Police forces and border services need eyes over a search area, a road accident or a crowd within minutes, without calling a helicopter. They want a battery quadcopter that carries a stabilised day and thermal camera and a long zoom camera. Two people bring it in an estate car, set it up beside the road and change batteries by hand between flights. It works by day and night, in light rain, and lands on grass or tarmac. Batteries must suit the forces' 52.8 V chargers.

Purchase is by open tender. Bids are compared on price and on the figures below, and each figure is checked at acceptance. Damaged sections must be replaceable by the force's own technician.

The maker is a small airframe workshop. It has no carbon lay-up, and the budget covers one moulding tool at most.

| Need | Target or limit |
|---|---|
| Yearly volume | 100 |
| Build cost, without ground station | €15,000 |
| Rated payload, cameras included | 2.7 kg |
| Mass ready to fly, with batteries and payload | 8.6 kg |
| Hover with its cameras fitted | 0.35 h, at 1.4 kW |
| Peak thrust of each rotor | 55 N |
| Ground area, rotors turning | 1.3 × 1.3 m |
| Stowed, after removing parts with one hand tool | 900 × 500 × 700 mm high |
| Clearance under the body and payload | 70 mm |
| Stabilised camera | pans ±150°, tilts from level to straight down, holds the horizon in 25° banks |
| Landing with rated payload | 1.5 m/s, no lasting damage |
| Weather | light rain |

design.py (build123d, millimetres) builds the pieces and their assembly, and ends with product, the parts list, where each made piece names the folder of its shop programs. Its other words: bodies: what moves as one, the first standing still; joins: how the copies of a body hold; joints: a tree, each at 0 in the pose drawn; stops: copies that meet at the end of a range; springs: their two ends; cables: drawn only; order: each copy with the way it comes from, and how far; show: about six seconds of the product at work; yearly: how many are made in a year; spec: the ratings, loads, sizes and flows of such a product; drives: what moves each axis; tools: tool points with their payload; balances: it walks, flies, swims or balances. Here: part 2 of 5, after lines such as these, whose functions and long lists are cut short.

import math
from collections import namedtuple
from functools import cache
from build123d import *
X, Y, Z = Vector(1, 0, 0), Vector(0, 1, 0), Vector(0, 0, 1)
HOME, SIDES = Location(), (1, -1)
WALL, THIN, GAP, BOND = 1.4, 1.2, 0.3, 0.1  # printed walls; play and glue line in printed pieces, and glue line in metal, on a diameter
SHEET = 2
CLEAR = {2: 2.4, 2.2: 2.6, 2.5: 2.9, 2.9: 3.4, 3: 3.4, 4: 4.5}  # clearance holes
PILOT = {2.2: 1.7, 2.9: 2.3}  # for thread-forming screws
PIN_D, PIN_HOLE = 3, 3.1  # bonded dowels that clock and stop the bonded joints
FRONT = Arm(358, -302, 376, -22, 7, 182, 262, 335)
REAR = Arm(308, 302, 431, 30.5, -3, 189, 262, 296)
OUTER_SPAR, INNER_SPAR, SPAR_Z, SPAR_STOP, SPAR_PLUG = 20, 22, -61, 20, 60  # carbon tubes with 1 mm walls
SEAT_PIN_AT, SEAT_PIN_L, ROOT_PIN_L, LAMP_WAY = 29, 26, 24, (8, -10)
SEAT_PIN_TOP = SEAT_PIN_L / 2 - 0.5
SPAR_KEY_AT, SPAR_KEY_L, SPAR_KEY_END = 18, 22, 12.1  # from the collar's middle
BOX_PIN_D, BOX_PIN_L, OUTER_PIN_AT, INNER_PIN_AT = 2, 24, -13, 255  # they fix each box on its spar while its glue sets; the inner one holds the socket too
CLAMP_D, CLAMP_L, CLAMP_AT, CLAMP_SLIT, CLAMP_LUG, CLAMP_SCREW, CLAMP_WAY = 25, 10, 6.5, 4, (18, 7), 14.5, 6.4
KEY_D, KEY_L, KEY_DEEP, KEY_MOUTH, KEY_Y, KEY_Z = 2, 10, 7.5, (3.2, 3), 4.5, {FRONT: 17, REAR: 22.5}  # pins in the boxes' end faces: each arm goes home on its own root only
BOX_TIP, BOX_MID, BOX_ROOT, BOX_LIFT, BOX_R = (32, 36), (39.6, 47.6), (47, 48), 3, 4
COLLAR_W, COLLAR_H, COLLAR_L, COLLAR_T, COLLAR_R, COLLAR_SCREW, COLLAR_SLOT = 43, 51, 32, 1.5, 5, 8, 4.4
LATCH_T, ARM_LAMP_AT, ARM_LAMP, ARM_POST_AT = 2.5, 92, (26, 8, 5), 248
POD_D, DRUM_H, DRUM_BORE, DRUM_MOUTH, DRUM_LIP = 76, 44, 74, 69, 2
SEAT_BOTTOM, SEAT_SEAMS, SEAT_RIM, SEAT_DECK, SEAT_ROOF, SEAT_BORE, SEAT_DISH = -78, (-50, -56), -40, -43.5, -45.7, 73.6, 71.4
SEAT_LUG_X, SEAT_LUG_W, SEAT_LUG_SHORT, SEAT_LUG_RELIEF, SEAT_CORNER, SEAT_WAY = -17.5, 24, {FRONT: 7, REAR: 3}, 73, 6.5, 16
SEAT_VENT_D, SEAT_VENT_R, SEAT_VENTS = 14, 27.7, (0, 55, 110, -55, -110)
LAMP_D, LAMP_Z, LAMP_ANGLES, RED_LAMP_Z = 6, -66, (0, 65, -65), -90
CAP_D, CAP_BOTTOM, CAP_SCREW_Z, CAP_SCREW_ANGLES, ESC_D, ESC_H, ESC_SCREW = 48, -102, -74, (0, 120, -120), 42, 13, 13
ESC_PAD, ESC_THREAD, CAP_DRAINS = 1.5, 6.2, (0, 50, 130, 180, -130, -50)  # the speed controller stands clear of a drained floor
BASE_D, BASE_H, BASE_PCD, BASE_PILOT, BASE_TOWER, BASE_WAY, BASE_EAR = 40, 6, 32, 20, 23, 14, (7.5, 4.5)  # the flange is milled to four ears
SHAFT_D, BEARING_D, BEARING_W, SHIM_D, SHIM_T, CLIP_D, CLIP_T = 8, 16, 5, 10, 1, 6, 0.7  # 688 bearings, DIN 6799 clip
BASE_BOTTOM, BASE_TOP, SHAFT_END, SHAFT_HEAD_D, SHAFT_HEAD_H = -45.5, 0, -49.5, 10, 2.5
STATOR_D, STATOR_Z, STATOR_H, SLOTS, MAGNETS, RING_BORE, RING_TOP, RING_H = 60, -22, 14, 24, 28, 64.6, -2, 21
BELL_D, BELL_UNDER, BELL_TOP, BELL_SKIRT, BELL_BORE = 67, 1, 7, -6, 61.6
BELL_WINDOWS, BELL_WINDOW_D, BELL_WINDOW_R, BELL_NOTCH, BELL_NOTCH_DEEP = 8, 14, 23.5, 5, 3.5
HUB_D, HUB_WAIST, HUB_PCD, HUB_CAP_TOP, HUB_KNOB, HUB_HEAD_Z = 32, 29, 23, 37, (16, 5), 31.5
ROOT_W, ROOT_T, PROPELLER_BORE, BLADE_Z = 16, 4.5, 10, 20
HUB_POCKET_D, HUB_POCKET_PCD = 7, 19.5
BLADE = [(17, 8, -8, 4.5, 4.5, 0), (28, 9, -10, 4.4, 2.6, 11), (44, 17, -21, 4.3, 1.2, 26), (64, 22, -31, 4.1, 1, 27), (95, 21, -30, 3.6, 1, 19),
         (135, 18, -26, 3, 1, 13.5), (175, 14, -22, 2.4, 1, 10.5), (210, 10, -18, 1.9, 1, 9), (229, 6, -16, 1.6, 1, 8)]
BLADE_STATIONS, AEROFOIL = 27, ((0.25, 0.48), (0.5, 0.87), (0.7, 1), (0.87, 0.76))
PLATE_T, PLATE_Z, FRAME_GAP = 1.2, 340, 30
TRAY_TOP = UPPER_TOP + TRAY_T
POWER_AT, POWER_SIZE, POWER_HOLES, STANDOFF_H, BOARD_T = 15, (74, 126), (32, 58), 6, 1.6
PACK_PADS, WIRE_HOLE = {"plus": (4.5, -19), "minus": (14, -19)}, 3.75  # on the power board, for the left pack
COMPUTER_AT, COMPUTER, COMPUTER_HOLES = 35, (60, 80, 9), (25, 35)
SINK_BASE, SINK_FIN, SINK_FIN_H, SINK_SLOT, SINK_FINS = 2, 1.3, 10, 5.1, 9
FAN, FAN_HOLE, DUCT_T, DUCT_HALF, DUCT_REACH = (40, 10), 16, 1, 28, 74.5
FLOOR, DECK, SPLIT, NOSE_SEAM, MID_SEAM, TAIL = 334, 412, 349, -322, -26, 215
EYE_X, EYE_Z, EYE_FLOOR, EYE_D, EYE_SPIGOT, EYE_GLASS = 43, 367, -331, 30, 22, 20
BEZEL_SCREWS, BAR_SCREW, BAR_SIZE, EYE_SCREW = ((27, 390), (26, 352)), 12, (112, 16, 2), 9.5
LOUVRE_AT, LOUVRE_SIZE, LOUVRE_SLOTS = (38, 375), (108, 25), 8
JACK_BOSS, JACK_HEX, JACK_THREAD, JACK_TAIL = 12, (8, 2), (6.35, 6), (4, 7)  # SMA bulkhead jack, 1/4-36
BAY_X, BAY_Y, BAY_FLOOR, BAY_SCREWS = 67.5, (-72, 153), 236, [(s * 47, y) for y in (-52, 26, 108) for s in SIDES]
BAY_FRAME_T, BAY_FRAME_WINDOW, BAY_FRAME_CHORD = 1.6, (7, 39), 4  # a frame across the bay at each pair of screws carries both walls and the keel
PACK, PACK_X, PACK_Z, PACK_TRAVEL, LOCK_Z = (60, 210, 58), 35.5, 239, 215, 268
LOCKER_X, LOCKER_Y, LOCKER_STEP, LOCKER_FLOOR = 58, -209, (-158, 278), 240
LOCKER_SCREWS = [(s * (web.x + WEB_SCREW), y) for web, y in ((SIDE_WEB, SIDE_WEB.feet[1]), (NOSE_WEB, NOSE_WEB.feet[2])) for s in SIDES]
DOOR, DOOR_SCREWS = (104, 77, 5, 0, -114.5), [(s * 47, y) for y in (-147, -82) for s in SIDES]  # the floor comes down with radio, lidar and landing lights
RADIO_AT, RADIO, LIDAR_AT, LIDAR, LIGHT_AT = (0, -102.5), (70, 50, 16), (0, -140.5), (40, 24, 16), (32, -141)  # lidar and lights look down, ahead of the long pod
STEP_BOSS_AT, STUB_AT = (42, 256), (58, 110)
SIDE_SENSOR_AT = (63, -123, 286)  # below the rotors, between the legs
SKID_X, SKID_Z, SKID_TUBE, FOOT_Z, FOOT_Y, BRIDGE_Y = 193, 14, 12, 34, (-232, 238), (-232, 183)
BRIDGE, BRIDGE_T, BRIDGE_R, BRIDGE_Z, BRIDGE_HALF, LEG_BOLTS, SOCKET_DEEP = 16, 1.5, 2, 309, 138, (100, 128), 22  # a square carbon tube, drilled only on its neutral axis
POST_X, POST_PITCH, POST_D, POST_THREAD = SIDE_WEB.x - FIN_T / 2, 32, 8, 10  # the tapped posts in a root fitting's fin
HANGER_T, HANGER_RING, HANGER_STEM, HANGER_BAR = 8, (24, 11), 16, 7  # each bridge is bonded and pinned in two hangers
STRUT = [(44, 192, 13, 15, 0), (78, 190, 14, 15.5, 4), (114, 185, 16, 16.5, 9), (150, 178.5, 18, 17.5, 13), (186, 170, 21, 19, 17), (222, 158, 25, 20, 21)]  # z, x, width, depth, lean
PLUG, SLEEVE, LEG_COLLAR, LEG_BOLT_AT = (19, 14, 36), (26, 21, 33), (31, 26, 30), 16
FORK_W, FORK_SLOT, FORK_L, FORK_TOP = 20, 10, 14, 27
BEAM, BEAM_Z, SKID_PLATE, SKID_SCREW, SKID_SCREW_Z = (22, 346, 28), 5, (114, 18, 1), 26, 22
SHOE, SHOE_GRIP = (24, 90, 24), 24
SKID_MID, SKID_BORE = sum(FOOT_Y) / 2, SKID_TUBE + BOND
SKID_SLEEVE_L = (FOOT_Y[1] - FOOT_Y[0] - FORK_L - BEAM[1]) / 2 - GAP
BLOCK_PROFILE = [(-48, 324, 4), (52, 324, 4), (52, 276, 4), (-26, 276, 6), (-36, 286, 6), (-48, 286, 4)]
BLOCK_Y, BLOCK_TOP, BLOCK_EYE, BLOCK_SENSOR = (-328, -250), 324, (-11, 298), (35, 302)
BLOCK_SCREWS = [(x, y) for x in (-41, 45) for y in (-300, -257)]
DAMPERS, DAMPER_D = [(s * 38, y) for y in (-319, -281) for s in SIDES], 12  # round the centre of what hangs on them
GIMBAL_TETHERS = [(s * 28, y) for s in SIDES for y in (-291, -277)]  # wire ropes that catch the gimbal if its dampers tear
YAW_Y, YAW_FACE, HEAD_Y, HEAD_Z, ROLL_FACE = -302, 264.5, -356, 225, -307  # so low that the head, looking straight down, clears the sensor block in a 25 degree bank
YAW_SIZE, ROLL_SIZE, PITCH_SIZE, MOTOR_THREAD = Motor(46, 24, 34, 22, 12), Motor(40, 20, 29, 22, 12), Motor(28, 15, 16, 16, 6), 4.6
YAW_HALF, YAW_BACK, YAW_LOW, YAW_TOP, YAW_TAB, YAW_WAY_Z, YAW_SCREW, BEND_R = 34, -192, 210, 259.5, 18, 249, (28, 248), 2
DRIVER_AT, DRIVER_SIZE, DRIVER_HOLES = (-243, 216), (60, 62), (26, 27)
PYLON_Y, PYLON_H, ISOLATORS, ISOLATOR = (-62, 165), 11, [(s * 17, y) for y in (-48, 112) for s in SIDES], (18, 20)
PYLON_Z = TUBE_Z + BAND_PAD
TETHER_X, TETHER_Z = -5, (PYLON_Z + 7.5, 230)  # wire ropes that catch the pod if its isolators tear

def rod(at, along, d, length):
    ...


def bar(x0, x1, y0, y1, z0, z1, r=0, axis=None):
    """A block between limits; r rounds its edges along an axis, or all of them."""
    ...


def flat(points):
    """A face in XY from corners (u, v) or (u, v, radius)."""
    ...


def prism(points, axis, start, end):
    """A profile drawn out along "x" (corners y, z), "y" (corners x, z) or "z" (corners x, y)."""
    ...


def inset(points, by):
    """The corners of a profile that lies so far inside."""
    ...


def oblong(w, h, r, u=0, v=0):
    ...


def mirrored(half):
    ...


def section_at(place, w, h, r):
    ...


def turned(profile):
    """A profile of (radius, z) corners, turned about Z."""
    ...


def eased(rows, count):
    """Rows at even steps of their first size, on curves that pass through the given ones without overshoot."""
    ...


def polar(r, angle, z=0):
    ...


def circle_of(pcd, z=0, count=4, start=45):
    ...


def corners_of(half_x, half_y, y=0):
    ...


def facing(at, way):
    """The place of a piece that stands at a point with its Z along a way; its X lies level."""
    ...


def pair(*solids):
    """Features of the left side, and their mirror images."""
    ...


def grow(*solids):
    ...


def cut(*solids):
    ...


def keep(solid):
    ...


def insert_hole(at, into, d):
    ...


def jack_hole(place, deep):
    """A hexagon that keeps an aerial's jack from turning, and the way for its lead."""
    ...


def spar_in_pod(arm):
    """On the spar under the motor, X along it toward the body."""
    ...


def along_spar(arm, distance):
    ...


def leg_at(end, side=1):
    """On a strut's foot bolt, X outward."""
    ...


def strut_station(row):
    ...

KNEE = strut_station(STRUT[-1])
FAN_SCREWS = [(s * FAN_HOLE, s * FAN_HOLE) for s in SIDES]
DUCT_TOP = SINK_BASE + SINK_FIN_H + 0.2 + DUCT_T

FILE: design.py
def make_air_duct():
    """About the foot of the heat sink. It carries the fan, and leads the air from both ends of the fins to the louvres"""
    end, low, high = COMPUTER[0] / 2 + GAP, *(LOUVRE_AT[1] + s * (LOUVRE_SIZE[1] / 2 - 0.5) - TRAY_TOP - COMPUTER[2] for s in (-1, 1))
    roof = [(DUCT_REACH, high + DUCT_T), (50, DUCT_TOP)]
    floor = [(42, SINK_BASE - DUCT_T), (55, -5), (DUCT_REACH, low)]
    mouth = [(DUCT_REACH + 1, high), (49.8, DUCT_TOP - DUCT_T)]
    with BuildPart() as duct:
        add(prism(mirrored(floor + roof), "y", -DUCT_HALF - DUCT_T, DUCT_HALF + DUCT_T))
        cut(prism(mirrored([(42.4, SINK_BASE), (55.5, -4), (DUCT_REACH + 1, low + 0.6), *mouth]), "y", -DUCT_HALF, DUCT_HALF))
        cut(bar(-end, end, -COMPUTER[1], COMPUTER[1], -20, SINK_BASE), rod((0, 0, DUCT_TOP), -Z, FAN[0] - 2, DUCT_T))
        grow(*(bar(x - 4, x + 4, math.copysign(DUCT_HALF, y), y + math.copysign(4, y), SINK_BASE, SINK_BASE + WALL) for x, y in corners_of(*COMPUTER_HOLES)))
        grow(*(bar(x - 3, x + 3, y - 2.35, y + 2.35, DUCT_TOP - 6.5, DUCT_TOP, 2, Axis.Z) for x, y in FAN_SCREWS))
        cut(*(rod((x, y, SINK_BASE), Z, CLEAR[3], WALL) for x, y in corners_of(*COMPUTER_HOLES)), *(rod((x, y, DUCT_TOP), -Z, PILOT[2.2], 7) for x, y in FAN_SCREWS))
    return duct.part


def board(size, holes, d, wires=()):
    with BuildPart() as bare:
        with BuildSketch():
            RectangleRounded(*size, 3)
            for point, across in [(p, d) for p in corners_of(*holes)] + [(p, WIRE_HOLE) for p in wires]:
                with Locations(point):
                    Circle(across / 2, mode=Mode.SUBTRACT)
        extrude(amount=BOARD_T)
    return bare.part


def make_power_board():
    return board(POWER_SIZE, POWER_HOLES, 3.2, [(s * x, y) for x, y in PACK_PADS.values() for s in SIDES])


def make_gimbal_board():
    return board(DRIVER_SIZE, DRIVER_HOLES, 2.7)


def make_camera_bar():
    with BuildPart() as plate:
        with BuildSketch():
            RectangleRounded(*BAR_SIZE[:2], 3)
            for xs, d in (((EYE_X,), 12.2), ((BAR_SCREW,), CLEAR[2.9]), ((EYE_X - EYE_SCREW, EYE_X + EYE_SCREW), CLEAR[2])):
                with Locations(*((s * x, 0) for x in xs for s in SIDES)):
                    Circle(d / 2, mode=Mode.SUBTRACT)
        extrude(amount=BAR_SIZE[2])
    return plate.part


# Turned pieces are given as their outside and their bore, each from the top down, in (radius, z).
def lathed(outside, bore=None):
    with BuildPart() as piece:
        with BuildSketch(Plane.XZ):
            add(flat([*outside, *(bore[::-1] if bore else [(0, outside[-1][1]), (0, outside[0][1])])]))
        revolve(axis=Axis.Z)
    return piece.part


def lens_ring(d, high, spigot, glass, seat):
    """A hood with a seat for its glass, on a spigot."""
    r, g = d / 2, (glass + BOND) / 2
    return ([(r - 0.6, high), (r, high - 0.6), (r, 0), (spigot / 2, 0), (spigot / 2, -1.7), (spigot / 2 - 0.3, -2)],
            [(r - 2, high), (r - 2, high - 1), (g, seat + 2), (g, seat), (g - 1.5, seat), (g - 1.5, -2)])


EYE_RING = lens_ring(EYE_D, 11, EYE_SPIGOT, EYE_GLASS, 6)


def make_nose_lens_ring():
    return lathed(*EYE_RING)



def box_loft(stations, wall):
    return Solid.make_loft([section_at(place * Pos(0, 0, BOX_LIFT) * Plane.YZ.location, w - 2 * wall, h - 2 * wall, BOX_R - wall) for place, (w, h) in stations], ruled=True)


def bulkhead(start, end, size, spar, web):
    """A sleeve for the spar, on a cross of webs."""
    w, h = (s / 2 - 0.8 for s in size)
    return [rod((start, 0, 0), X, spar + 3.6, end - start), bar(start, end, -web / 2, web / 2, BOX_LIFT - h, BOX_LIFT + h), bar(start, end, -w, w, -0.8, 0.8)]


def collar_seats(distance):
    """Where the collar's screws enter a box, above and below."""
    return [facing((distance, 0, BOX_LIFT + s * BOX_MID[1] / 2), Z * s) for s in SIDES]


def box_end(arm, end):
    """What stands inside a box's end (end is 1 on the inner box), clear of the spar's clamp: a block above for insert and key pins, and one below."""
    face, back, high = arm.collar + end * GAP, arm.collar + end * (COLLAR_SCREW + 4), BOX_MID[1] / 2 - 0.8
    return [bar(face, back, -KEY_Y - 3, KEY_Y + 3, CLAMP_D / 2 + 1.5, BOX_LIFT + high), bar(arm.collar + end * (COLLAR_SCREW - 4), back, -4, 4, BOX_LIFT - high, -CLAMP_D / 2 - 0.8)]


def collar_holes(arm, end):
    """At a box's end: the inserts' holes, the key pins' holes, and the hole for the pin through the spar."""
    keys = [rod((arm.collar, s * KEY_Y, KEY_Z[arm]), X * end, *size) for s in SIDES for size in ((KEY_D + GAP, KEY_DEEP), KEY_MOUTH)]
    pin = rod((box_pin_at(arm, end), 0, BOX_PIN_L / 2), -Z, BOX_PIN_D + GAP, 40)
    return [*(seat * insert_hole((0, 0, 0), -Z, 3) for seat in collar_seats(arm.collar + end * COLLAR_SCREW)), *keys, pin]


def box_pin_at(arm, end):
    return INNER_PIN_AT if end > 0 else arm.collar + OUTER_PIN_AT


def box_seams(stations, *places):
    """Panel lines round a box."""
    crust = box_loft(stations, -1) - box_loft(stations, 0.4)
    return [crust & bar(x - 0.4, x + 0.4, -40, 40, -40, 40) for x in places]


def outer_box(arm):
    tip, neck, end = 28, arm.collar - COLLAR_L / 2 - 1, arm.collar - GAP
    stations = [(Pos(tip, 0, 0), BOX_TIP), (Pos(neck, 0, 0), BOX_MID), (Pos(end, 0, 0), BOX_MID)]
    size = lambda s: [a + (b - a) * (s - tip) / (neck - tip) for a, b in zip(BOX_TIP, BOX_MID)]
    flare, rise = (math.degrees(math.atan((b - a) / 2 / (neck - tip))) for a, b in zip(BOX_TIP, BOX_MID))
    top = Pos(tip, 0, BOX_LIFT + BOX_TIP[1] / 2) * Rot(0, -rise, 0)
    flank = lambda s: Pos(tip, s * BOX_TIP[0] / 2, BOX_LIFT) * Rot(0, 0, s * flare)
    lamp, (long, wide, _) = arm_lamp_in_spar(arm), ARM_LAMP
    with BuildPart() as box:
        add(box_loft(stations, 0))
        cut(box_loft(stations, THIN), *box_seams(stations, 46, 140))
        grow(*bulkhead(42, 50, size(42), OUTER_SPAR, 1.6), *bulkhead(neck + 1, neck + 8, BOX_MID, OUTER_SPAR, 5), *box_end(arm, -1))
        grow(top * prism([(52, -9, 2), (132, -12, 2), (132, 12, 2), (52, 9, 2)], "z", -0.5, 1.2))
        cut(top * (bar(98, 126, -8.5, 8.5, 0.5, 2) - bar(99, 125, -7.5, 7.5, 0, 3)))
        grow(flank(1) * bar(70, 132, -0.5, 1, -12, 7, 2, Axis.Y), flank(-1) * rod((116, 0.5, -13), -Y, 11, 2.5))
        cut(flank(-1) * rod((116, -1, -13), -Y, 6, 2))
        grow(lamp * prism([(46, 0), (46, 4.5, 1.5), (56, 4.5), (56, 3), (48, 3), (48, 0)], "y", 10, 13))  # hook
        grow(lamp * bar(-long / 2 - 1.5, long / 2 + 1.5, -wide / 2 - 1.5, wide / 2 + 1.5, -1.5, 1.2))
        cut(lamp * prism(oblong(long + GAP, wide + GAP, 0), "z", 0, 3), lamp * rod((0, 0, 0), -Z, 4, 3))
        cut(rod((0, 0, 0), X, OUTER_SPAR + GAP, end), *collar_holes(arm, -1))
        cut(spar_in_pod(arm).inverse() * rod((0, 0, 0), -Z, POD_D + 2 * GAP, 100))
    return box.part


def arm_lamp_in_spar(arm):
    """The floor of the lamp's pocket under an outer box."""
    rise = math.degrees(math.atan((BOX_MID[1] - BOX_TIP[1]) / 2 / (arm.collar - COLLAR_L / 2 - 29)))
    return Pos(28, 0, BOX_LIFT - BOX_TIP[1] / 2) * Rot(0, rise, 0) * Pos(ARM_LAMP_AT - 28, 0, 0.8) * Rot(180, 0, 0)


ARM_POST_SEAT = Pos(ARM_POST_AT, 0, BOX_LIFT + BOX_ROOT[1] / 2 + 2) * Rot(0, FRONT.slope, 0)


def inner_box(arm):
    start, end = arm.collar + GAP, along_spar(arm, arm.root - GAP)
    stations = [(Pos(start, 0, 0), BOX_MID), (Pos(arm.collar + COLLAR_L / 2 + 1, 0, 0), BOX_MID), (Pos(end, 0, 0) * Rot(0, arm.slope, 0), BOX_ROOT)]
    top, slit = BOX_LIFT + BOX_MID[1] / 2, arm.collar + SPAR_KEY_AT
    with BuildPart() as box:
        add(box_loft(stations, 0))
        cut(box_loft(stations, THIN), *box_seams(stations, ARM_POST_AT - 7.5))
        grow(*bulkhead(slit + 3, slit + 9, (BOX_MID[0] + 1, BOX_MID[1]), INNER_SPAR, 1.6), *bulkhead(end - 13, end - 5, (BOX_ROOT[0] - 1.4, BOX_MID[1]), INNER_SPAR, 1.6))
        grow(*box_end(arm, 1), rod((INNER_PIN_AT, 0, 0), -Z, BOX_PIN_D + 3, BOX_MID[1] / 2 - BOX_LIFT - 0.6))
        grow(bar(arm.collar + 22, ARM_POST_AT - 9, -12, 12, top - 0.6, top + 1.3, 3, Axis.Z))
        cut(*((box_loft(stations, -1) - box_loft(stations, 0.4)) & rod((ARM_POST_AT - 14, 0, 0), Y * s, 3, 40) for s in SIDES))  # dimples
        cut(bar(arm.collar + 26, ARM_POST_AT - 13, -8, 8, top + 0.6, top + 2, 2, Axis.Z))
        if arm is FRONT:
            grow(ARM_POST_SEAT * rod((0, 0, 0), -Z, JACK_BOSS, 8))
            cut(*jack_hole(ARM_POST_SEAT, 12))
        cut(rod((0, 0, 0), X, INNER_SPAR + GAP, end + 5), *collar_holes(arm, 1), rod((arm.collar + CLAMP_AT, CLAMP_SCREW, 0), -Z, CLAMP_WAY, 30))
    return box.part


def make_front_outer_arm():
    return outer_box(FRONT)


def make_rear_outer_arm():
    return outer_box(REAR)


def make_front_inner_arm():
    return inner_box(FRONT)


def make_rear_inner_arm():
    return inner_box(REAR)


def collar_slots():
    return [prism(oblong(COLLAR_SLOT, CLEAR[3], CLEAR[3] / 2, s * COLLAR_SCREW), "z", -COLLAR_H, COLLAR_H) for s in SIDES]


def make_arm_collar():
    with BuildPart() as collar:
        with BuildSketch(Plane.YZ):
            RectangleRounded(COLLAR_W, COLLAR_H, COLLAR_R)
            RectangleRounded(COLLAR_W - 2 * COLLAR_T, COLLAR_H - 2 * COLLAR_T, COLLAR_R - COLLAR_T, mode=Mode.SUBTRACT)
        extrude(amount=COLLAR_L / 2, both=True)
        grow(*(bar(x - 1.5, x + 1.5, s * 8, s * 16.5, -COLLAR_H / 2 - 2, -COLLAR_H / 2 + 0.5, 0.6, Axis.Y) for x in (-13.5, 13.5) for s in SIDES))  # nubs
        cut(*(rod((x, s * COLLAR_W / 2, 2), -Y * s, 2, 0.4) for x in (-5, 5) for s in SIDES))
        cut(*collar_slots(), rod((CLAMP_AT, CLAMP_SCREW, 0), -Z, CLAMP_WAY, COLLAR_H))
    return collar.part


def clamp_profile():
    reach, half = CLAMP_LUG
    with BuildSketch() as clamp:
        Circle(CLAMP_D / 2)
        add(flat([(-half, 0), (half, 0), (half, reach, 1), (-half, reach, 1)]))
        fillet(clamp.vertices().filter_by(lambda v: abs(math.hypot(v.X, v.Y) - CLAMP_D / 2) < 0.01 and v.Y > 1), 2)
    return clamp.sketch


CLAMP_BORE = INNER_SPAR + 0.05


def make_spar_clamp():
    """Its Z lies along the spar, its X down."""
    profile = clamp_profile()
    with BuildPart() as clamp:
        extrude(profile, CLAMP_L / 2, both=True)
        cut(rod((0, 0, -CLAMP_L), Z, CLAMP_BORE, 2 * CLAMP_L), bar(-CLAMP_SLIT / 2, CLAMP_SLIT / 2, 0, CLAMP_D, -CLAMP_L, CLAMP_L))
        cut(rod((0, CLAMP_SCREW, 0), X, CLEAR[3], CLAMP_LUG[1]), rod((0, CLAMP_SCREW, 0), -X, 3, CLAMP_LUG[1]))
    return clamp.part


def make_collar_cap():
    with BuildPart() as cap:
        add(prism(oblong(COLLAR_W + GAP + 4, 40, COLLAR_R + 2, 0, LATCH_T - 20), "x", -13, 13))
        cut(prism(oblong(COLLAR_W + GAP, 60, COLLAR_R, 0, -30), "x", -14, 14), bar(-14, 14, -30, 30, -50, -16))
        cut(*(bar(-14, 14, s * (COLLAR_W / 2 + 1.4), s * 30, -9, -7.5) for s in SIDES))
        cut(*collar_slots())
    return cap.part


# ---------------------------------------------------------------- motor pod

POD_R = POD_D / 2
DRUM = ([(POD_R - 1.5, 0), (POD_R, -1.5), (POD_R, 0.5 - DRUM_H), (POD_R - 0.4, -DRUM_H)],
        [(DRUM_MOUTH / 2, 0), (DRUM_MOUTH / 2, -DRUM_LIP), (DRUM_BORE / 2, -DRUM_LIP - 1.5), (DRUM_BORE / 2, -DRUM_H)])
SEAT_SPIGOT = (DRUM_BORE - BOND) / 2
SEAT = ([(SEAT_SPIGOT - 0.5, SEAT_RIM), (SEAT_SPIGOT, SEAT_RIM - 0.5), (SEAT_SPIGOT, -DRUM_H), (POD_R - 0.3, -DRUM_H), (POD_R, -DRUM_H - 0.3),
         *((POD_R - deep, z + rise) for z in SEAT_SEAMS for deep, rise in ((0, 0.5), (0.4, 0.5), (0.4, -0.5), (0, -0.5))), (POD_R, SEAT_BOTTOM)],
        [(SEAT_DISH / 2, SEAT_RIM), (SEAT_DISH / 2, SEAT_DECK), (BASE_PILOT / 2 + 0.35, SEAT_DECK), (BASE_PILOT / 2 + 0.05, SEAT_DECK - 0.3), (BASE_PILOT / 2 + 0.05, SEAT_BOTTOM)])
BEARING_SEAT = BEARING_D + 0.03  # for retaining compound
BASE = ([(BASE_PILOT / 2 - 0.5, BASE_TOP), (BASE_PILOT / 2 - 0.03, BASE_TOP - 0.5), (BASE_PILOT / 2 - 0.03, STATOR_Z), (BASE_TOWER / 2, STATOR_Z), (BASE_TOWER / 2, STATOR_Z - 3),
         (BASE_PILOT / 2, STATOR_Z - 7), (BASE_PILOT / 2, SEAT_DECK + BASE_H + 1.5), (BASE_TOWER / 2, SEAT_DECK + BASE_H), (BASE_D / 2, SEAT_DECK + BASE_H),
         (BASE_D / 2, SEAT_DECK), (BASE_PILOT / 2, SEAT_DECK), (BASE_PILOT / 2, BASE_BOTTOM + 0.4), (BASE_PILOT / 2 - 0.4, BASE_BOTTOM)],
        [(BEARING_D / 2 + 0.3, BASE_TOP), (BEARING_SEAT / 2, BASE_TOP - 0.3), (BEARING_SEAT / 2, BASE_TOP - BEARING_W), (BASE_WAY / 2, BASE_TOP - BEARING_W),
         (BASE_WAY / 2, BASE_BOTTOM + BEARING_W), (BEARING_SEAT / 2, BASE_BOTTOM + BEARING_W), (BEARING_SEAT / 2, BASE_BOTTOM + 0.3), (BEARING_D / 2 + 0.3, BASE_BOTTOM)])
BELL_PRESS, LEAD_IN = 0.03, 0.4
BELL = ([(BELL_D / 2 - 1, BELL_TOP), (BELL_D / 2, BELL_TOP - 1), (BELL_D / 2, RING_TOP), ((RING_BORE - BOND) / 2, RING_TOP), ((RING_BORE - BOND) / 2, BELL_SKIRT + 0.4), ((RING_BORE - BOND) / 2 - 0.4, BELL_SKIRT)],
        [((SHAFT_D - BELL_PRESS) / 2 + LEAD_IN, BELL_TOP), ((SHAFT_D - BELL_PRESS) / 2, BELL_TOP - LEAD_IN), ((SHAFT_D - BELL_PRESS) / 2, BELL_UNDER), (BELL_BORE / 2, BELL_UNDER), (BELL_BORE / 2, BELL_SKIRT)])
END_PLAY = 0.15  # of the rotor, between shim and clip
CLIP_Z = BASE_BOTTOM - SHIM_T - END_PLAY - 0.05
SHAFT = [(SHAFT_HEAD_D / 2 - 0.5, BELL_TOP + SHAFT_HEAD_H), (SHAFT_HEAD_D / 2, BELL_TOP + SHAFT_HEAD_H - 0.5), (SHAFT_HEAD_D / 2, BELL_TOP), (SHAFT_D / 2, BELL_TOP), (SHAFT_D / 2, CLIP_Z + 0.05),
         (CLIP_D / 2, CLIP_Z + 0.05), (CLIP_D / 2, CLIP_Z - CLIP_T), (SHAFT_D / 2, CLIP_Z - CLIP_T), (SHAFT_D / 2, SHAFT_END + 0.5), (SHAFT_D / 2 - 0.5, SHAFT_END)]
SHAFT_HOLLOW = (5.5, 50)
# The propeller is clamped between hub and cap; the shaft's head centres the hub, and the cap's spigot the propeller.
HUB_TOP, HUB_CAP_FACE, HUB_SPIGOT_END = BLADE_Z - ROOT_T / 2, BLADE_Z + ROOT_T / 2, BLADE_Z - 5.5
HUB_BORE, HUB_SPIGOT = PROPELLER_BORE / 2 + 0.025, PROPELLER_BORE / 2 - 0.02
HUB = ([(HUB_WAIST / 2, HUB_TOP), (HUB_WAIST / 2, BELL_TOP + 4), (HUB_D / 2, BELL_TOP + 2.5), (HUB_D / 2, BELL_TOP)],
       [(HUB_BORE, HUB_TOP), (HUB_BORE, BELL_TOP + 0.4), (HUB_BORE + 0.4, BELL_TOP)])
HUB_CAP = ([(HUB_KNOB[0] / 2 - 1, HUB_CAP_TOP + HUB_KNOB[1]), (HUB_KNOB[0] / 2, HUB_CAP_TOP + HUB_KNOB[1] - 1), (HUB_KNOB[0] / 2, HUB_CAP_TOP), (HUB_D / 2 - 1, HUB_CAP_TOP),
            (HUB_D / 2, HUB_CAP_TOP - 1), (HUB_D / 2, HUB_HEAD_Z - 0.5), (HUB_WAIST / 2, HUB_HEAD_Z - 2), (HUB_WAIST / 2, HUB_CAP_FACE),
            (HUB_SPIGOT, HUB_CAP_FACE), (HUB_SPIGOT, HUB_SPIGOT_END + 0.5), (HUB_SPIGOT - 0.5, HUB_SPIGOT_END)], None)
HUB_CAP_HOLLOW, HUB_CAP_POCKET = (7.5, 25), 13
HUB_POCKETS = circle_of(HUB_POCKET_PCD)
HUB_SCREWS = circle_of(HUB_PCD, start=0)


def make_motor_drum():
    return lathed(*DRUM)


def seat_pocket():
    """The room under a motor seat's deck, round the lug that holds the spar."""
    with BuildSketch() as pocket:
        Circle(SEAT_BORE / 2)
        with Locations((SEAT_LUG_X - POD_R / 2, 0)):
            RectangleRounded(POD_R, SEAT_LUG_W, 2, mode=Mode.SUBTRACT)
        fillet(pocket.vertices().filter_by(lambda v: v.X < SEAT_LUG_X - 5 and abs(v.Y) > 1), SEAT_CORNER)
    return pocket.sketch


def motor_seat(arm):
    blank, pocket, spar = lathed(*SEAT), seat_pocket(), spar_in_pod(arm)
    with BuildPart() as seat:
        add(blank)
        extrude(Pos(0, 0, SEAT_BOTTOM) * pocket, SEAT_ROOF - SEAT_BOTTOM, dir=Z, mode=Mode.SUBTRACT)
        cut(rod((0, 0, SEAT_BOTTOM), Z, SEAT_LUG_RELIEF, SEAT_LUG_SHORT[arm]))
        cut(*(rod(p, Z, CLEAR[4], 4) for p in circle_of(BASE_PCD, SEAT_ROOF)), *(rod(polar(SEAT_VENT_R, a, SEAT_ROOF), Z, SEAT_VENT_D, 4) for a in SEAT_VENTS))
        cut(spar * rod((SPAR_STOP, 0, 0), X, OUTER_SPAR + BOND, 25), spar * rod((SPAR_STOP - 7, 0, 0), X, SEAT_WAY, 10))
        cut(spar * rod((SEAT_PIN_AT, 0, SEAT_PIN_TOP), -Z, PIN_HOLE, 40), spar * rod((SPAR_STOP - 7, *LAMP_WAY), X, 2.5, 30))
        cut(*(rod(polar(POD_R + 1, a, LAMP_Z), polar(-1, a), LAMP_D + BOND, 4) for a in LAMP_ANGLES))
        cut(*(rod(polar(POD_R + 1, a, CAP_SCREW_Z), polar(-1, a), CLEAR[2.2], 4) for a in CAP_SCREW_ANGLES))
    return seat.part


def make_front_motor_seat():
    return motor_seat(FRONT)


def make_rear_motor_seat():
    return motor_seat(REAR)


def base_ears():
    ear, blend = BASE_EAR
    with BuildSketch() as ears:
        Circle(BASE_TOWER / 2 + 0.5)
        for angle in (45, -45):
            SlotCenterToCenter(BASE_PCD, ear, rotation=angle)
        fillet(ears.vertices().filter_by(lambda v: math.hypot(v.X, v.Y) < BASE_PCD / 2 - 2 and abs(v.Y) > 1), blend)
    return ears.sketch


def make_motor_base():
    blank, ears = lathed(*BASE), base_ears()
    with BuildPart() as base:
        add(blank)
        with BuildSketch(Plane.XY.offset(SEAT_DECK)):
            Circle(BASE_D)
            add(ears, mode=Mode.SUBTRACT)
        extrude(amount=BASE_H, mode=Mode.SUBTRACT)
        cut(*(rod(p, Z, 4, BASE_H) for p in circle_of(BASE_PCD, SEAT_DECK)))  # M4 on a 32 mm circle
    return base.part


def make_motor_bell():
    blank = lathed(*BELL)
    with BuildPart() as bell:
        add(blank)
        with BuildSketch(Plane.XY.offset(BELL_UNDER)):
            with PolarLocations(BELL_WINDOW_R, BELL_WINDOWS):
                Circle(BELL_WINDOW_D / 2)
            with Locations(*HUB_SCREWS):
                Circle(3 / 2)  # propeller seat: four M3 on a 23 mm circle
        extrude(amount=BELL_TOP - BELL_UNDER, mode=Mode.SUBTRACT)
        with BuildSketch(Plane.XY.offset(BELL_TOP)):
            with PolarLocations(BELL_WINDOW_R + 6, BELL_WINDOWS):
                Rectangle(12, BELL_NOTCH)
        extrude(amount=-BELL_NOTCH_DEEP, mode=Mode.SUBTRACT)
    return bell.part


def make_motor_shaft():
    blank = lathed(SHAFT)
    with BuildPart() as shaft:
        add(blank)
        cut(rod((0, 0, SHAFT[0][1]), -Z, *SHAFT_HOLLOW))
    return shaft.part


def make_propeller_hub():
    blank = lathed(*HUB)
    with BuildPart() as hub:
        add(blank)
        cut(*(rod(p, Z, CLEAR[3], HUB_TOP) for p in HUB_SCREWS), *(rod(p, Z, HUB_POCKET_D, HUB_TOP) for p in HUB_POCKETS))
    return hub.part


def make_hub_cap():
    blank = lathed(*HUB_CAP)
    with BuildPart() as cap:
        add(blank)
        cut(rod((0, 0, HUB_SPIGOT_END), Z, *HUB_CAP_HOLLOW), *(rod(p + Z * HUB_CAP_FACE, Z, HUB_POCKET_D, HUB_CAP_POCKET) for p in HUB_POCKETS))
        cut(*(rod(p, Z, CLEAR[3], HUB_CAP_TOP) for p in HUB_SCREWS), *(rod(p + Z * HUB_HEAD_Z, Z, 6, 10) for p in HUB_SCREWS))
    return cap.part

def blade_stations(hand):
    """Each station's trailing and leading corner under the chord, thickness and land."""
    for r, lead, trail, thick, land, angle in eased(BLADE, BLADE_STATIONS):
        rise = math.tan(math.radians(angle))
        yield [Vector(r, hand * y, y * rise - thick / 2) for y in (trail, lead)], thick, land


def make_propeller(hand):
    """Both blades and their boss are one carbon moulding, with a 10 mm bore and four holes on a 23 mm circle."""
    wires = []
    for (tail, nose), thick, land in blade_stations(hand):
        back = [tail + Z * land, *(tail + (nose - tail) * u + Z * (land + (thick - land) * f) for u, f in AEROFOIL), nose + Z * land]
        wires.append(Wire([Edge.make_line(tail, back[0]), Edge.make_spline(back, parameters=[0, *(u for u, _ in AEROFOIL), 1]), Edge.make_line(back[-1], nose), Edge.make_line(nose, tail)]))
    blade, root = Solid.make_loft(wires), BLADE[0][0]
    with BuildPart() as propeller:
        with BuildSketch():
            Circle(HUB_WAIST / 2)
            Rectangle(2 * root, ROOT_W)
            Circle(PROPELLER_BORE / 2, mode=Mode.SUBTRACT)
            with Locations(*HUB_SCREWS):
                Circle(3.1 / 2, mode=Mode.SUBTRACT)
        extrude(amount=ROOT_T / 2, both=True)
        grow(blade, Rot(0, 0, 180) * blade)
    return propeller.part


def make_pod_cap():
    r, tab = CAP_D / 2, SEAT_BORE / 2 - 0.15
    with BuildPart() as cap:
        add(turned([(0, CAP_BOTTOM), (r - 1, CAP_BOTTOM, 3), (r, SEAT_BOTTOM - 6, 1), (POD_R - 1.5, SEAT_BOTTOM - 2), (POD_R, SEAT_BOTTOM), (POD_R - 8, SEAT_BOTTOM),
                    (r - THIN, SEAT_BOTTOM - 4.5), (r - 1 - THIN, CAP_BOTTOM + THIN), (0, CAP_BOTTOM + THIN)]))
        ring = turned([(tab - 5.5, SEAT_BOTTOM - 0.5), (tab, SEAT_BOTTOM - 0.5), (tab, CAP_SCREW_Z + 2.5), (tab - 0.6, CAP_SCREW_Z + 3.2), (tab - 5.5, CAP_SCREW_Z + 3.2)])
        grow(*(ring & (Rot(0, 0, a) * bar(0, POD_R, -5, 5, -90, -60)) for a in CAP_SCREW_ANGLES))
        cut(*(rod(polar(POD_R, a, CAP_SCREW_Z), polar(-1, a), PILOT[2.2], 9) for a in CAP_SCREW_ANGLES))
        cut(*(Rot(0, 0, a) * bar(r - 7, r + 1, -9, 9, z, z + 2) for a in (115, 180, -115) for z in (-97, -93, -89)))  # air inlets
        grow(rod((r + 0.5, 0, RED_LAMP_Z), -X, 9, 2.2), *(rod((0, s * ESC_SCREW, CAP_BOTTOM + 1), Z, 7, THIN + ESC_PAD - 1) for s in SIDES))
        cut(*(rod(polar(17, a, CAP_BOTTOM), Z, 5, THIN + 0.5) for a in CAP_DRAINS))
        cut(rod((r + 1, 0, RED_LAMP_Z), -X, 5 + GAP, 5), *(rod((0, s * ESC_SCREW, CAP_BOTTOM), Z, CLEAR[2.5], 4) for s in SIDES))
    return cap.part



def hanger_profile():
    (wide, low), top, reach = HANGER_RING, PLATE_Z - BRIDGE_Z, (POST_PITCH + POST_D) / 2
    return mirrored([(wide / 2, -low, 4), (wide / 2, low - 2, 4), (HANGER_STEM / 2, low + 4, 4), (HANGER_STEM / 2, top - HANGER_BAR, 3.5), (reach, top - HANGER_BAR, 1), (reach, top, 1)])


HANGER_BORE = oblong(BRIDGE + BOND, BRIDGE + BOND, BRIDGE_R)


def make_bridge_hanger():
    """About the middle of its bridge, Y up."""
    with BuildPart() as hanger:
        with BuildSketch():
            add(flat(hanger_profile()))
            add(flat(HANGER_BORE), mode=Mode.SUBTRACT)
        extrude(amount=HANGER_T / 2, both=True)
        cut(*pair(rod((POST_PITCH / 2, PLATE_Z - BRIDGE_Z, 0), -Y, CLEAR[4], HANGER_BAR)), rod((-BRIDGE, 0, 0), X, PIN_HOLE, 2 * BRIDGE))
    return hanger.part


def leg_socket(end):
    """The top of a left leg, about the middle of its bridge."""
    knee, half = Pos(0, -BRIDGE_Y[end], -BRIDGE_Z) * leg_at(end) * KNEE, SOCKET_DEEP / 2
    w, d, h = SLEEVE
    with BuildPart() as socket:
        add(prism([(87, -half, 6), (148, -half), (141, half, 5), (87, half, 6)], "y", -half, half))
        grow(knee * prism(oblong(w, d, 6), "z", 0, h), Solid.make_loft([section_at(knee * Pos(0, 0, h), w, d, 6), section_at(Pos(121, 0, -8), 50, SOCKET_DEEP - 1, 3)], ruled=True))
        grow(rod((LEG_BOLTS[0], -half - 5, 0), Y, 26, SOCKET_DEEP + 10), rod((LEG_BOLTS[1], -half - 3, 0), Y, 14, SOCKET_DEEP + 6))
        cut(*(rod((x, s * half, 0), Y * s, d, 6) for x, d in zip(LEG_BOLTS, (21.5, 10.5)) for s in SIDES))
        mouth = (PLUG[0] + GAP, PLUG[1] + GAP)
        cut(knee * prism(oblong(*mouth, 4), "z", 0, PLUG[2] + 1))
        cut(Solid.make_loft([section_at(knee * Pos(0, 0, PLUG[2] + 1), *mouth, 4), section_at(Pos(123, 0, -7), 38, 15, 3)], ruled=True))
        cut(prism(oblong(BRIDGE + GAP, BRIDGE + GAP, 1), "x", 80, BRIDGE_HALF + GAP))
        cut(*(rod((x, -20, 0), Y, CLEAR[4], 40) for x in LEG_BOLTS), knee * rod((0, -20, LEG_BOLT_AT), Y, CLEAR[4], 40))
    return socket.part


def make_front_leg_socket():
    return leg_socket(0)


def make_rear_left_leg_socket():
    return leg_socket(1)


def make_rear_right_leg_socket():
    return mirror(leg_socket(1), Plane.YZ)


def make_leg_collar():
    w, d, h = LEG_COLLAR
    with BuildPart() as collar:
        add(prism(oblong(w, d, 8), "z", 1, 1 + h))
        chamfer(collar.edges().filter_by(Plane.XY), 0.8)
        grow(bar(w / 2 - 2, w / 2 + 6, -6, 6, 4, h - 1, 1.5))
        cut(*(bar(w / 2 + 4.5, w, -7, 7, z, z + 1.5) for z in (9, 14, 19, 24)))
        cut(prism(oblong(SLEEVE[0] + GAP, SLEEVE[1] + GAP, 6), "z", 0, 2 + h), rod((0, -d, LEG_BOLT_AT), Y, CLEAR[4], 2 * d))
    return collar.part


def make_strut():
    def skin(rows, wall):
        return Solid.make_loft([section_at(strut_station(row), row[2] - 2 * wall, row[3] - 2 * wall, 0.36 * (min(row[2:4]) - 2 * wall)) for row in rows])

    tongue = (FORK_SLOT - GAP) / 2
    with BuildPart() as strut:
        add(skin(STRUT, 0))
        grow(KNEE * prism(oblong(*PLUG[:2], 4), "z", -2, PLUG[2]))
        grow(prism([(-6.5, -6.5, 6.5), (6.5, -6.5, 6.5), (6.5, 12), (-6.5, 12)], "x", -tongue, tongue))
        grow(strut_station(STRUT[3]) * bar(-13, -7, -4, 4, -4, 22, 1.5), strut_station(STRUT[0]) * bar(4, 9, -3, 3, 1, 15, 1.2))
        grow(Solid.make_loft([section_at(strut_station(row) * Pos(-row[2] / 2, 0, 0), 4, 2.4, 0.8) for row in STRUT[1:4]]))  # rib on the inner face
        cut(skin(STRUT[1:], 2.4) & (KNEE * bar(-100, 100, -50, 50, -300, -6)), KNEE * rod((0, 0, -12), Z, 8, PLUG[2] + 12))
        cut(strut_station(STRUT[1]) * rod((0, 0, 4), -X, 4, 12))  # drain
        cut(rod((-10, 0, 0), X, CLEAR[4], 20), KNEE * rod((0, -20, LEG_BOLT_AT), Y, CLEAR[4], 40))
    return strut.part


def fork_profile():
    w, s, floor = FORK_W / 2, FORK_SLOT / 2, FOOT_Z - SKID_Z - 11
    return [(w, -w, w), (w, FORK_TOP, 1.5), (s, FORK_TOP), (s, floor, 3.5), (-s, floor, 3.5), (-s, FORK_TOP), (-w, FORK_TOP, 1.5), (-w, -w, w)]


def make_skid_bracket():
    """Its Z lies along the skid, its Y up."""
    pin = FOOT_Z - SKID_Z
    with BuildPart() as bracket:
        with BuildSketch():
            add(flat(fork_profile()))
            Circle(SKID_BORE / 2, mode=Mode.SUBTRACT)
        extrude(amount=FORK_L / 2, both=True)
        cut(rod((0, pin, 0), X, CLEAR[4], FORK_W), rod((0, pin, 0), -X, 4, FORK_W), rod((-FORK_W, 0, 0), X, PIN_HOLE, 2 * FORK_W))
    return bracket.part


def make_skid_beam():
    w, long, h = BEAM
    low, high = BEAM_Z - SKID_Z, BEAM_Z + h - SKID_Z
    screw_z, (plate_l, plate_h, plate_t) = SKID_SCREW_Z - SKID_Z, SKID_PLATE

    def skin(wall):
        shape = lambda y, top: Plane.XZ.offset(-y).location * flat(inset([(w / 2, low, 3), (w / 2, top, 7), (-w / 2, top, 7), (-w / 2, low, 3)], wall)).outer_wire()
        return Solid.make_loft([shape(wall - long / 2, high - 5), shape(45 - long / 2, high), shape(long / 2 - 45, high), shape(long / 2 - wall, high - 5)], ruled=True)

    with BuildPart() as beam:
        add(skin(0))
        cut(skin(THIN))
        grow(*(rod((0, s * long / 2, 0), -Y * s, SKID_TUBE + 3.4, 12) for s in SIDES))
        grow(*(bar(0.5 - w / 2, w / 2 - 0.5, s * SKID_SCREW - 3.5, s * SKID_SCREW + 3.5, low + 0.5, screw_z + 4, 2.6, Axis.Y) for s in SIDES))
        grow(*(rod((0, s * 62, high - 0.5), Z, 9, 4) for s in SIDES))
        cut(*((skin(-1) - skin(0.4)) & bar(-w, w, y - 1, y + 1, -20, 40) for y in (-74, 74, 150)))  # panel lines
        cut(*pair(bar(w / 2 - 0.4, w, -160, -155, -1, 8, 1.5, Axis.X)))
        grow((skin(-0.8) - skin(0.5)) & bar(-w, w, 158, 164, low + 2, 40))  # band
        cut(rod((0, -long, 0), Y, SKID_TUBE + GAP, 2 * long), *(rod((-w, s * SKID_SCREW, screw_z), X, PILOT[2.9], 2 * w) for s in SIDES))
        cut(*(rod((0, y, low - 1), Z, 8, 4) for y in (-150, -50, 0, 50, 130)))  # drains
    return beam.part


def make_skid_plate():
    with BuildPart() as plate:
        with BuildSketch():
            with Locations((0, -4.5)):
                RectangleRounded(*SKID_PLATE[:2], 2)
            with Locations(*((s * SKID_SCREW, 0) for s in SIDES)):
                Circle(CLEAR[2.9] / 2, mode=Mode.SUBTRACT)
        extrude(amount=SKID_PLATE[2])
    return plate.part


SKID_SLEEVE = ([(8.5, SKID_SLEEVE_L), (9, SKID_SLEEVE_L - 0.5), (9, SKID_SLEEVE_L - 8), (7.6, SKID_SLEEVE_L - 11), (7.6, 27), (9.3, 24), (9.3, 15), (7.6, 12), (7.6, 9), (9, 6), (9, 0)],
               [(SKID_TUBE / 2 + 0.1, SKID_SLEEVE_L), (SKID_TUBE / 2 + 0.1, 0)])


def make_skid_sleeve():
    return lathed(*SKID_SLEEVE)


def make_skid_cap():
    """Its Z points away from the strut, its Y up."""
    w, long, h = SHOE
    profile = [(w / 2, -SKID_Z, 2.5), (w / 2, h - SKID_Z, 10), (-w / 2, h - SKID_Z, 10), (-w / 2, -SKID_Z, 2.5)]
    with BuildPart() as cap:
        add(prism(profile, "z", 0, long - 5))
        grow(prism([(-w / 2, long - 6), (w / 2, long - 6), (w / 2, long, 4), (-w / 2, long, 4)], "y", -SKID_Z, 2.2 - SKID_Z) & prism(profile, "z", 0, long))
        cut(prism(inset(profile, 2.2), "z", SHOE_GRIP + 3, long), rod((0, 0, 0), Z, SKID_TUBE - 0.8, SHOE_GRIP))
    return cap.part


# ---------------------------------------------------------------- belly

SOCKET, SOCKET_SCREW = (36, 9, 20), 13
KEEL_WINDOWS, FLOOR_WINDOWS = (-16, 42, 100), (-14, 30, 74)
LOCK_T, LOCK_SHOULDER, LOCK_REACH, LOCK_HALF = 6.3, 8, 23, 4.7
LOCK_RIB_SIDES, LOCK_RIB_L, LOCK_RIB_H = (2.5, 5), 15, 4  # the lock's stop, on the keel's end between the packs' ways
# A sprung button stands beside the shut lock and bars its way; the lock turns only while the button is held in
CATCH_HALF, CATCH_SPAN, CATCH_PROUD, CATCH_DEEP, CATCH_TRAVEL = 3.5, (LOCK_HALF + 0.15, 20), 2.5, 6, 2.6
CATCH_SPRING_AT, CATCH_SPRING, CATCH_MAGNET_AT, CATCH_SENSOR = 9.5, (5, 8), 16.5, (4, 5)
CATCH_FLOOR = -CATCH_DEEP - CATCH_TRAVEL  # the sensor switches at 30 mT: the magnet gives it about 100 with the button in, and 12 with it out
LOCK_AT, STUB_SEAT = facing((0, BAY_Y[1], LOCK_Z), Y), facing((*STUB_AT, BAY_FLOOR - 8), -Z)
ISOLATOR_TOP = PYLON_Z + PYLON_H + ISOLATOR[1]


def catch_body(play, floor):
    """The button's guided part; its toes reach under the lock on both sides of the lock's screw."""
    return bar(-CATCH_HALF - play, CATCH_HALF + play, 2.6 - play, CATCH_SPAN[1] + play, floor, 0) - rod((0, 0, 0), -Z, 7.6 - 2 * play, 20)


def make_battery_bay():
    (front, back), top = BAY_Y, PACK_Z + PACK[2] + 0.5
    profile, inner = [(BAY_X, FLOOR), (BAY_X, BAY_FLOOR, 4), (-BAY_X, BAY_FLOOR, 4), (-BAY_X, FLOOR)], BAY_X - WALL
    rail, (near, far), chord = PACK_X - PACK[0] / 2 - 0.5, BAY_FRAME_WINDOW, BAY_FRAME_CHORD
    frame = bar(-inner - 0.5, inner + 0.5, -BAY_FRAME_T / 2, BAY_FRAME_T / 2, top + 0.5, FLOOR) + bar(-inner - 0.5, inner + 0.5, -chord / 2, chord / 2, top + 0.5, top + 2.5)
    frame = frame.cut(*pair(bar(near, far, -chord, chord, top + chord, FLOOR - chord, 8, Axis.Y)))
    with BuildPart() as bay:
        add(prism(profile, "y", front, back))
        cut(prism(inset(profile, WALL), "y", front + WALL, back - WALL), bar(-52, 52, front + WALL, back - 16, FLOOR - 3, FLOOR, 6, Axis.Z))
        cut(*pair(prism([(rail, PACK_Z), (inner, PACK_Z, 3), (inner, top), (rail, top)], "y", back - 3, back)))
        grow(*pair(*(bar(x - 1.5, x + 1.5, front + 14, back, BAY_FLOOR + 1, PACK_Z) for x in (PACK_X - 24, PACK_X + 24)), bar(inner - 6, inner + 0.5, front + 14, back, top, top + 2)))  # rails
        keel = bar(rail - WALL, rail, front + 1, back, BAY_FLOOR + 1, top + 1).cut(*(bar(0, 9, y - 24, y + 24, 250, 286, 10, Axis.X) for y in KEEL_WINDOWS))
        grow(*pair(keel), *(bar(-x, x, y - 1.5, y + 1.5, BAY_FLOOR - 12, BAY_FLOOR + 1) for x, y in ISOLATORS[::2]))  # they carry the floor
        grow(bar(-rail, rail, back - 14, back, BAY_FLOOR + 1, top + 1))
        grow(*(Pos(0, y) * frame for _, y in BAY_SCREWS[::2]), *(Pos(x, y, FLOOR) * turned([(0, 0), (4.5, 0), (4.5, -10), (BAY_FRAME_T / 2, -24), (0, -24)]) for x, y in BAY_SCREWS))
        grow(*(Pos(x, y) * turned([(0, ISOLATOR_TOP), (8, ISOLATOR_TOP), (10, BAY_FLOOR + 1), (0, BAY_FLOOR + 1)]) for x, y in ISOLATORS), rod((*STUB_AT, BAY_FLOOR + 1), -Z, JACK_BOSS, 9))
        grow(*pair(bar(BAY_X - 1, BAY_X + 1.5, front + 4, back - 2, BAY_FLOOR + 3, BAY_FLOOR + 7, 0.7), bar(BAY_X - 1, BAY_X + 1, -30, -28, 244, 328),
                   bar(BAY_X - 1, BAY_X + 1.2, 0, 64, 245, 290, 2, Axis.X), bar(BAY_X - 1, BAY_X + 1.2, 76, 122, 245, 278, 2, Axis.X)))
        cut(*pair(*(bar(inner - 1, BAY_X + 2, y, y + 26, z, z + 5) for y in (4, 34) for z in (248, 254.8, 261.6, 268.4, 275.2, 282))))
        cut(*pair(*(bar(inner - 1, BAY_X + 2, y, y + 7, 249, 274) for y in (80, 90.3, 100.6, 111)), bar(inner - 1, BAY_X + 2, -48, -40, 278, 300, 2, Axis.X)))
        cut(*pair(*(prism(oblong(34, 38, 8, PACK_X, y), "z", BAY_FLOOR, BAY_FLOOR + WALL) for y in FLOOR_WINDOWS)))  # they drain the bay and air the packs
        cut(*(insert_hole((x, y, FLOOR), -Z, 3) for x, y in BAY_SCREWS), *(insert_hole((x, y, ISOLATOR_TOP), Z, 4) for x, y in ISOLATORS))
        cut(*(rod((x, y, ISOLATOR_TOP + 12), Z, 7, BAY_FLOOR + WALL - ISOLATOR_TOP - 12) for x, y in ISOLATORS))
        cut(*jack_hole(STUB_SEAT, JACK_TAIL[1] + 0.5), STUB_SEAT * bar(-JACK_BOSS, 0, -1, 1, -JACK_TAIL[1], 0), bar(-3.5, 3.5, 122, 137, BAY_FLOOR, BAY_FLOOR + 3, 2, Axis.Z))
        cut(LOCK_AT * insert_hole((0, 0, 0), -Z, 4), LOCK_AT * catch_body(GAP / 2, CATCH_FLOOR), LOCK_AT * rod((0, CATCH_MAGNET_AT, CATCH_FLOOR - 0.9), -Z, CATCH_SENSOR[0] + GAP, 6))
        grow(LOCK_AT * bar(*LOCK_RIB_SIDES, -LOCK_HALF - LOCK_RIB_L, -LOCK_HALF, 0, LOCK_RIB_H))
        cut(*(rod((TETHER_X, y - 3, TETHER_Z[1]), Y, 3, 6) for _, y in ISOLATORS[::2]))
        cut(*pair(*(rod((PACK_X + s * SOCKET_SCREW, front, LOCK_Z), Y, CLEAR[3], 3) for s in SIDES)))
    return bay.part


def make_battery_lock():
    """Its flank stops on the end of the bay's rib when it is shut, and its rebate on the rib's side when it is open."""
    side = LOCK_RIB_SIDES[0]
    hub = rod((0, 0, 0), Z, 2 * (math.hypot(side, LOCK_HALF) - GAP), LOCK_T)
    with BuildPart() as lock:
        add(prism(mirrored([(6, -LOCK_HALF), (LOCK_REACH, -3, 2), (LOCK_REACH, 3, 2), (6, LOCK_HALF)]), "z", 0, LOCK_T))
        chamfer(lock.edges().group_by(Axis.Z)[0], 0.5)
        grow(*pair(prism([(7, LOCK_T - 1), (LOCK_REACH - 1, LOCK_T - 1), (LOCK_REACH - 1, 13, 3), (11, 13, 3)], "y", -2, 2)))
        cut(rod((0, 0, 0), Z, 5 + GAP, LOCK_T), bar(-LOCK_REACH, 0, -LOCK_HALF, -side, 0, LOCK_RIB_H + GAP) - hub)
    return lock.part


def make_lock_catch():
    with BuildPart() as catch:
        add(catch_body(0, -CATCH_DEEP))
        grow(bar(-CATCH_HALF, CATCH_HALF, *CATCH_SPAN, 0, CATCH_PROUD))
        chamfer(catch.edges().group_by(Axis.Z)[-1], 0.3)
        cut(rod((0, CATCH_SPRING_AT, CATCH_FLOOR), Z, CATCH_SPRING[0] + GAP, CATCH_SPRING[1]), rod((0, CATCH_MAGNET_AT, -CATCH_DEEP), Z, 3 + BOND, 1))
    return catch.part


def make_equipment_bay():
    (step_y, step_z), back = LOCKER_STEP, BAY_Y[0] - GAP
    profile = [(LOCKER_Y, FLOOR + 9), (LOCKER_Y, step_z, 6), (step_y, step_z, 4), (step_y, LOCKER_FLOOR, 5), (back + 9, LOCKER_FLOOR), (back + 9, FLOOR + 9)]
    x, boss, sensor, ledge = LOCKER_X, Vector(STEP_BOSS_AT[0], step_y, STEP_BOSS_AT[1]), Vector(SIDE_SENSOR_AT), LOCKER_FLOOR + THIN
    with BuildPart() as bay:
        add(prism(profile, "x", -x, x))
        fillet(bay.faces().filter_by(Axis.X).edges().filter_by(lambda e: e.center().Y < back and e.center().Z < FLOOR), 3)
        keep(bar(-x, x, LOCKER_Y, back, LOCKER_FLOOR, FLOOR))
        cut(prism(inset(profile, THIN), "x", THIN - x, x - THIN))
        grow(*(rod((u, v, FLOOR), -Z, 8, 9) for u, v in LOCKER_SCREWS))
        grow(*pair(bar(LOCKER_SCREWS[0][0], x - 1, LOCKER_SCREWS[0][1] - 5, LOCKER_SCREWS[0][1] + 5, FLOOR - 9, FLOOR),
                   bar(LOCKER_SCREWS[2][0] - 4, LOCKER_SCREWS[2][0] + 4, LOCKER_Y + 1, LOCKER_SCREWS[2][1], FLOOR - 9, FLOOR)))
        grow(*pair(*(bar(u - 4, x - 1, v - 4, v + 4, ledge - 0.5, ledge + 8.5, 2, Axis.Z) for u, v in DOOR_SCREWS[::2])))
        grow(*pair(bar(x - 1, x + 2, LOCKER_Y + 4, -100, 306, 311, 0.9), bar(x - 1, x + 1.5, LOCKER_Y + 4, -166, 283, 301, 2, Axis.X), bar(x - 1, x + 1.5, -150, back - 3, 244, 248, 0.7),
                   prism([(-146, 253, 3), (-92, 253, 3), (-112, 298, 5), (-134, 298, 5)], "x", x - 1, x + 1.5), rod(sensor, -X, 14, sensor.X - x), rod(boss + Y, -Y, 23, 3)))
        cut(*pair(*(bar(x - 3, x + 2, LOCKER_Y + 8, -170, z, z + 2.5) for z in (286, 291, 296)), rod(sensor, -X, 8 + GAP, 9), rod(boss - Y * 2, Y, 18, 1)))
        cut(*(bar(u - 1.5, u + 1.5, step_y - 1, step_y + 3, 249, 270) for u in range(-21, 22, 7)))
        cut(prism(oblong(*DOOR), "z", LOCKER_FLOOR, ledge))
        cut(*(insert_hole((u, v, FLOOR), -Z, 3) for u, v in LOCKER_SCREWS), *(insert_hole((u, v, ledge), Z, 3) for u, v in DOOR_SCREWS))
    return bay.part


LOCKER_UNIT_SCREWS = [(at[0] + s * reach, at[1]) for at, reach in ((RADIO_AT, 28), (LIDAR_AT, 15)) for s in SIDES]


def make_equipment_door():
    rim = inset(oblong(*DOOR), GAP)
    with BuildPart() as door:
        add(prism(rim, "z", 0, THIN))
        grow(*pair(bar(RADIO[0] / 2 + 2, RADIO[0] / 2 + 2 + THIN, LIGHT_AT[1] + 10, DOOR_SCREWS[2][1] + 4, THIN, THIN + 4)))
        cut(*(rod((*p, 0), Z, CLEAR[3], THIN) for p in LOCKER_UNIT_SCREWS + DOOR_SCREWS), rod((*LIDAR_AT, 0), Z, 18.5, THIN), *pair(rod((*LIGHT_AT, 0), Z, 14 + GAP, THIN)))
    return door.part


# ---------------------------------------------------------------- sensor block and gimbal

WELL_TOP = YAW_FACE + YAW_SIZE.h + 2
BLOCK_EYE_Y = BLOCK_Y[0] - 5
BLOCK_BARREL = ([(10, 10), (14, 9), (15, 8), (15, 0), (11, 0), (11, -3.7), (10.7, -4)], [(6.05, 10), (6.05, -4)])


def make_sensor_block():
    (front, back), eye = BLOCK_Y, Vector(BLOCK_EYE[0], BLOCK_Y[0], BLOCK_EYE[1])
    sensor, yaw = Vector(BLOCK_SENSOR[0], front - 2, BLOCK_SENSOR[1]), Pos(0, YAW_Y)
    with BuildPart() as block:
        add(prism(BLOCK_PROFILE, "y", front, back))
        fillet(block.faces().filter_by(Axis.Y).edges(), 2)
        grow(bar(21, 54, front - 2, front + 26, 279, 321, 4), bar(45, 53.5, front + 44, back - 8, 281, 310, 3, Axis.X))
        grow(rod(eye + Y, -Y, 42, front - BLOCK_EYE_Y + 1), rod(eye + Vector(24, 1, 0), -Y, 10, 5))
        cut(prism(inset(BLOCK_PROFILE, THIN), "y", front + THIN, back - THIN), prism(damper_plan(-GAP), "z", BLOCK_TOP - SHEET, BLOCK_TOP + 1))
        grow(yaw * rod((0, 0, 277), Z, YAW_SIZE.d + 5, WELL_TOP - 277), *(bar(x - 5.7, x + 5.7, y - 5.7, y + 5.7, BLOCK_TOP - 11, BLOCK_TOP - SHEET, 2.5, Axis.Z) for x, y in BLOCK_SCREWS))
        cut(yaw * rod((0, 0, 270), Z, YAW_SIZE.d + 2, WELL_TOP - 272), yaw * rod((0, 0, WELL_TOP), -Z, 24, 3), *(yaw * rod(p, -Z, CLEAR[2.5], 3) for p in circle_of(YAW_SIZE.stator_pcd, WELL_TOP)))
        cut(*(rod((x, y, BLOCK_TOP), -Z, PILOT[2.9], 12) for x, y in BLOCK_SCREWS), rod(eye - Y * 6, Y, 22 + GAP, 5.5), rod(eye + Z * 6.5 - Y, Y, 6, 4), rod(sensor, Y, 8 + GAP, 5))
        cut(rod(eye - Y * 4, -Y, 37, 2) - rod(eye, -Y, 33, 9), bar(-43, -37, front - 1, front + 3, 303, 314, 1, Axis.Y), bar(-36.4, -35.6, front - 1, front + 0.4, 288, 304))
        grow(rod((30, front + 0.5, 320), Z, 5, 6))
        cut(bar(17.6, 19, front - 1, front + 0.4, 276, 322), bar(51.6, 53, front + 34, front + 35, 280, 320), bar(25, 50, front - 3, front - 1.4, 314.5, 315.5))
    return block.part


def damper_plan(by=0):
    return inset(oblong(93, BLOCK_Y[1] - BLOCK_Y[0] - 6, 3, 2, sum(BLOCK_Y) / 2), by)


def make_damper_plate():
    with BuildPart() as plate:
        with BuildSketch():
            add(flat(damper_plan()))
            with Locations(*DAMPERS, *BLOCK_SCREWS, *GIMBAL_TETHERS):
                Circle(CLEAR[3] / 2, mode=Mode.SUBTRACT)
            with Locations((0, sum(BLOCK_Y) / 2)):
                RectangleRounded(48, 58, 8, mode=Mode.SUBTRACT)
        extrude(amount=SHEET)
    return plate.part


def make_block_lens_barrel():
    return lathed(*BLOCK_BARREL)


ROLL_BACK = ROLL_FACE + ROLL_SIZE.h
YAW_WALL = ROLL_BACK - YAW_Y  # the yaw bracket's upright, from the yaw axis
YAW_DROP = HEAD_Z - YAW_FACE


def motor_holes(motor, pcd):
    """A gimbal motor's four screws and the hole for its cable bush, as (u, v, diameter)."""
    return [(0, 0, motor.bore + 2), *((p.X, p.Y, CLEAR[2.5]) for p in circle_of(pcd))]


YAW_TOP_HOLES = motor_holes(YAW_SIZE, YAW_SIZE.rotor_pcd)
YAW_UPRIGHT_HOLES = [*motor_holes(ROLL_SIZE, ROLL_SIZE.stator_pcd), (0, YAW_WAY_Z - HEAD_Z, ROLL_SIZE.bore + 2), *((s * YAW_SCREW[0], YAW_SCREW[1] - HEAD_Z, CLEAR[2.9]) for s in SIDES)]
YOKE_HUB_HOLES, YOKE_BOSS_HOLES = motor_holes(ROLL_SIZE, ROLL_SIZE.rotor_pcd), motor_holes(PITCH_SIZE, PITCH_SIZE.stator_pcd)


def make_yaw_bracket():
    """About the middle of the yaw motor's face. The upright carries the roll motor and closes the yaw cover; its tab reaches forward under the yaw motor."""
    back, low, top = YAW_WALL + SHEET, YAW_LOW - YAW_FACE, YAW_TOP - YAW_FACE
    with BuildPart() as bracket:
        add(prism([(back, top), (back, 0, BEND_R + SHEET), (-YAW_TAB, 0), (-YAW_TAB, -SHEET), (YAW_WALL, -SHEET, BEND_R), (YAW_WALL, top)], "x", -YAW_TAB, YAW_TAB))
        keep(prism(mirrored([(YAW_TAB, back), (YAW_TAB, -YAW_TAB, 12)]), "z", top, 0))
        grow(prism(mirrored([(YAW_HALF, low, 4), (YAW_HALF, top, 4)]), "y", YAW_WALL, back))
        cut(*(rod((u, v, 0), -Z, d, SHEET) for u, v, d in YAW_TOP_HOLES), *(rod((u, YAW_WALL, YAW_DROP + v), Y, d, SHEET) for u, v, d in YAW_UPRIGHT_HOLES))
    return bracket.part
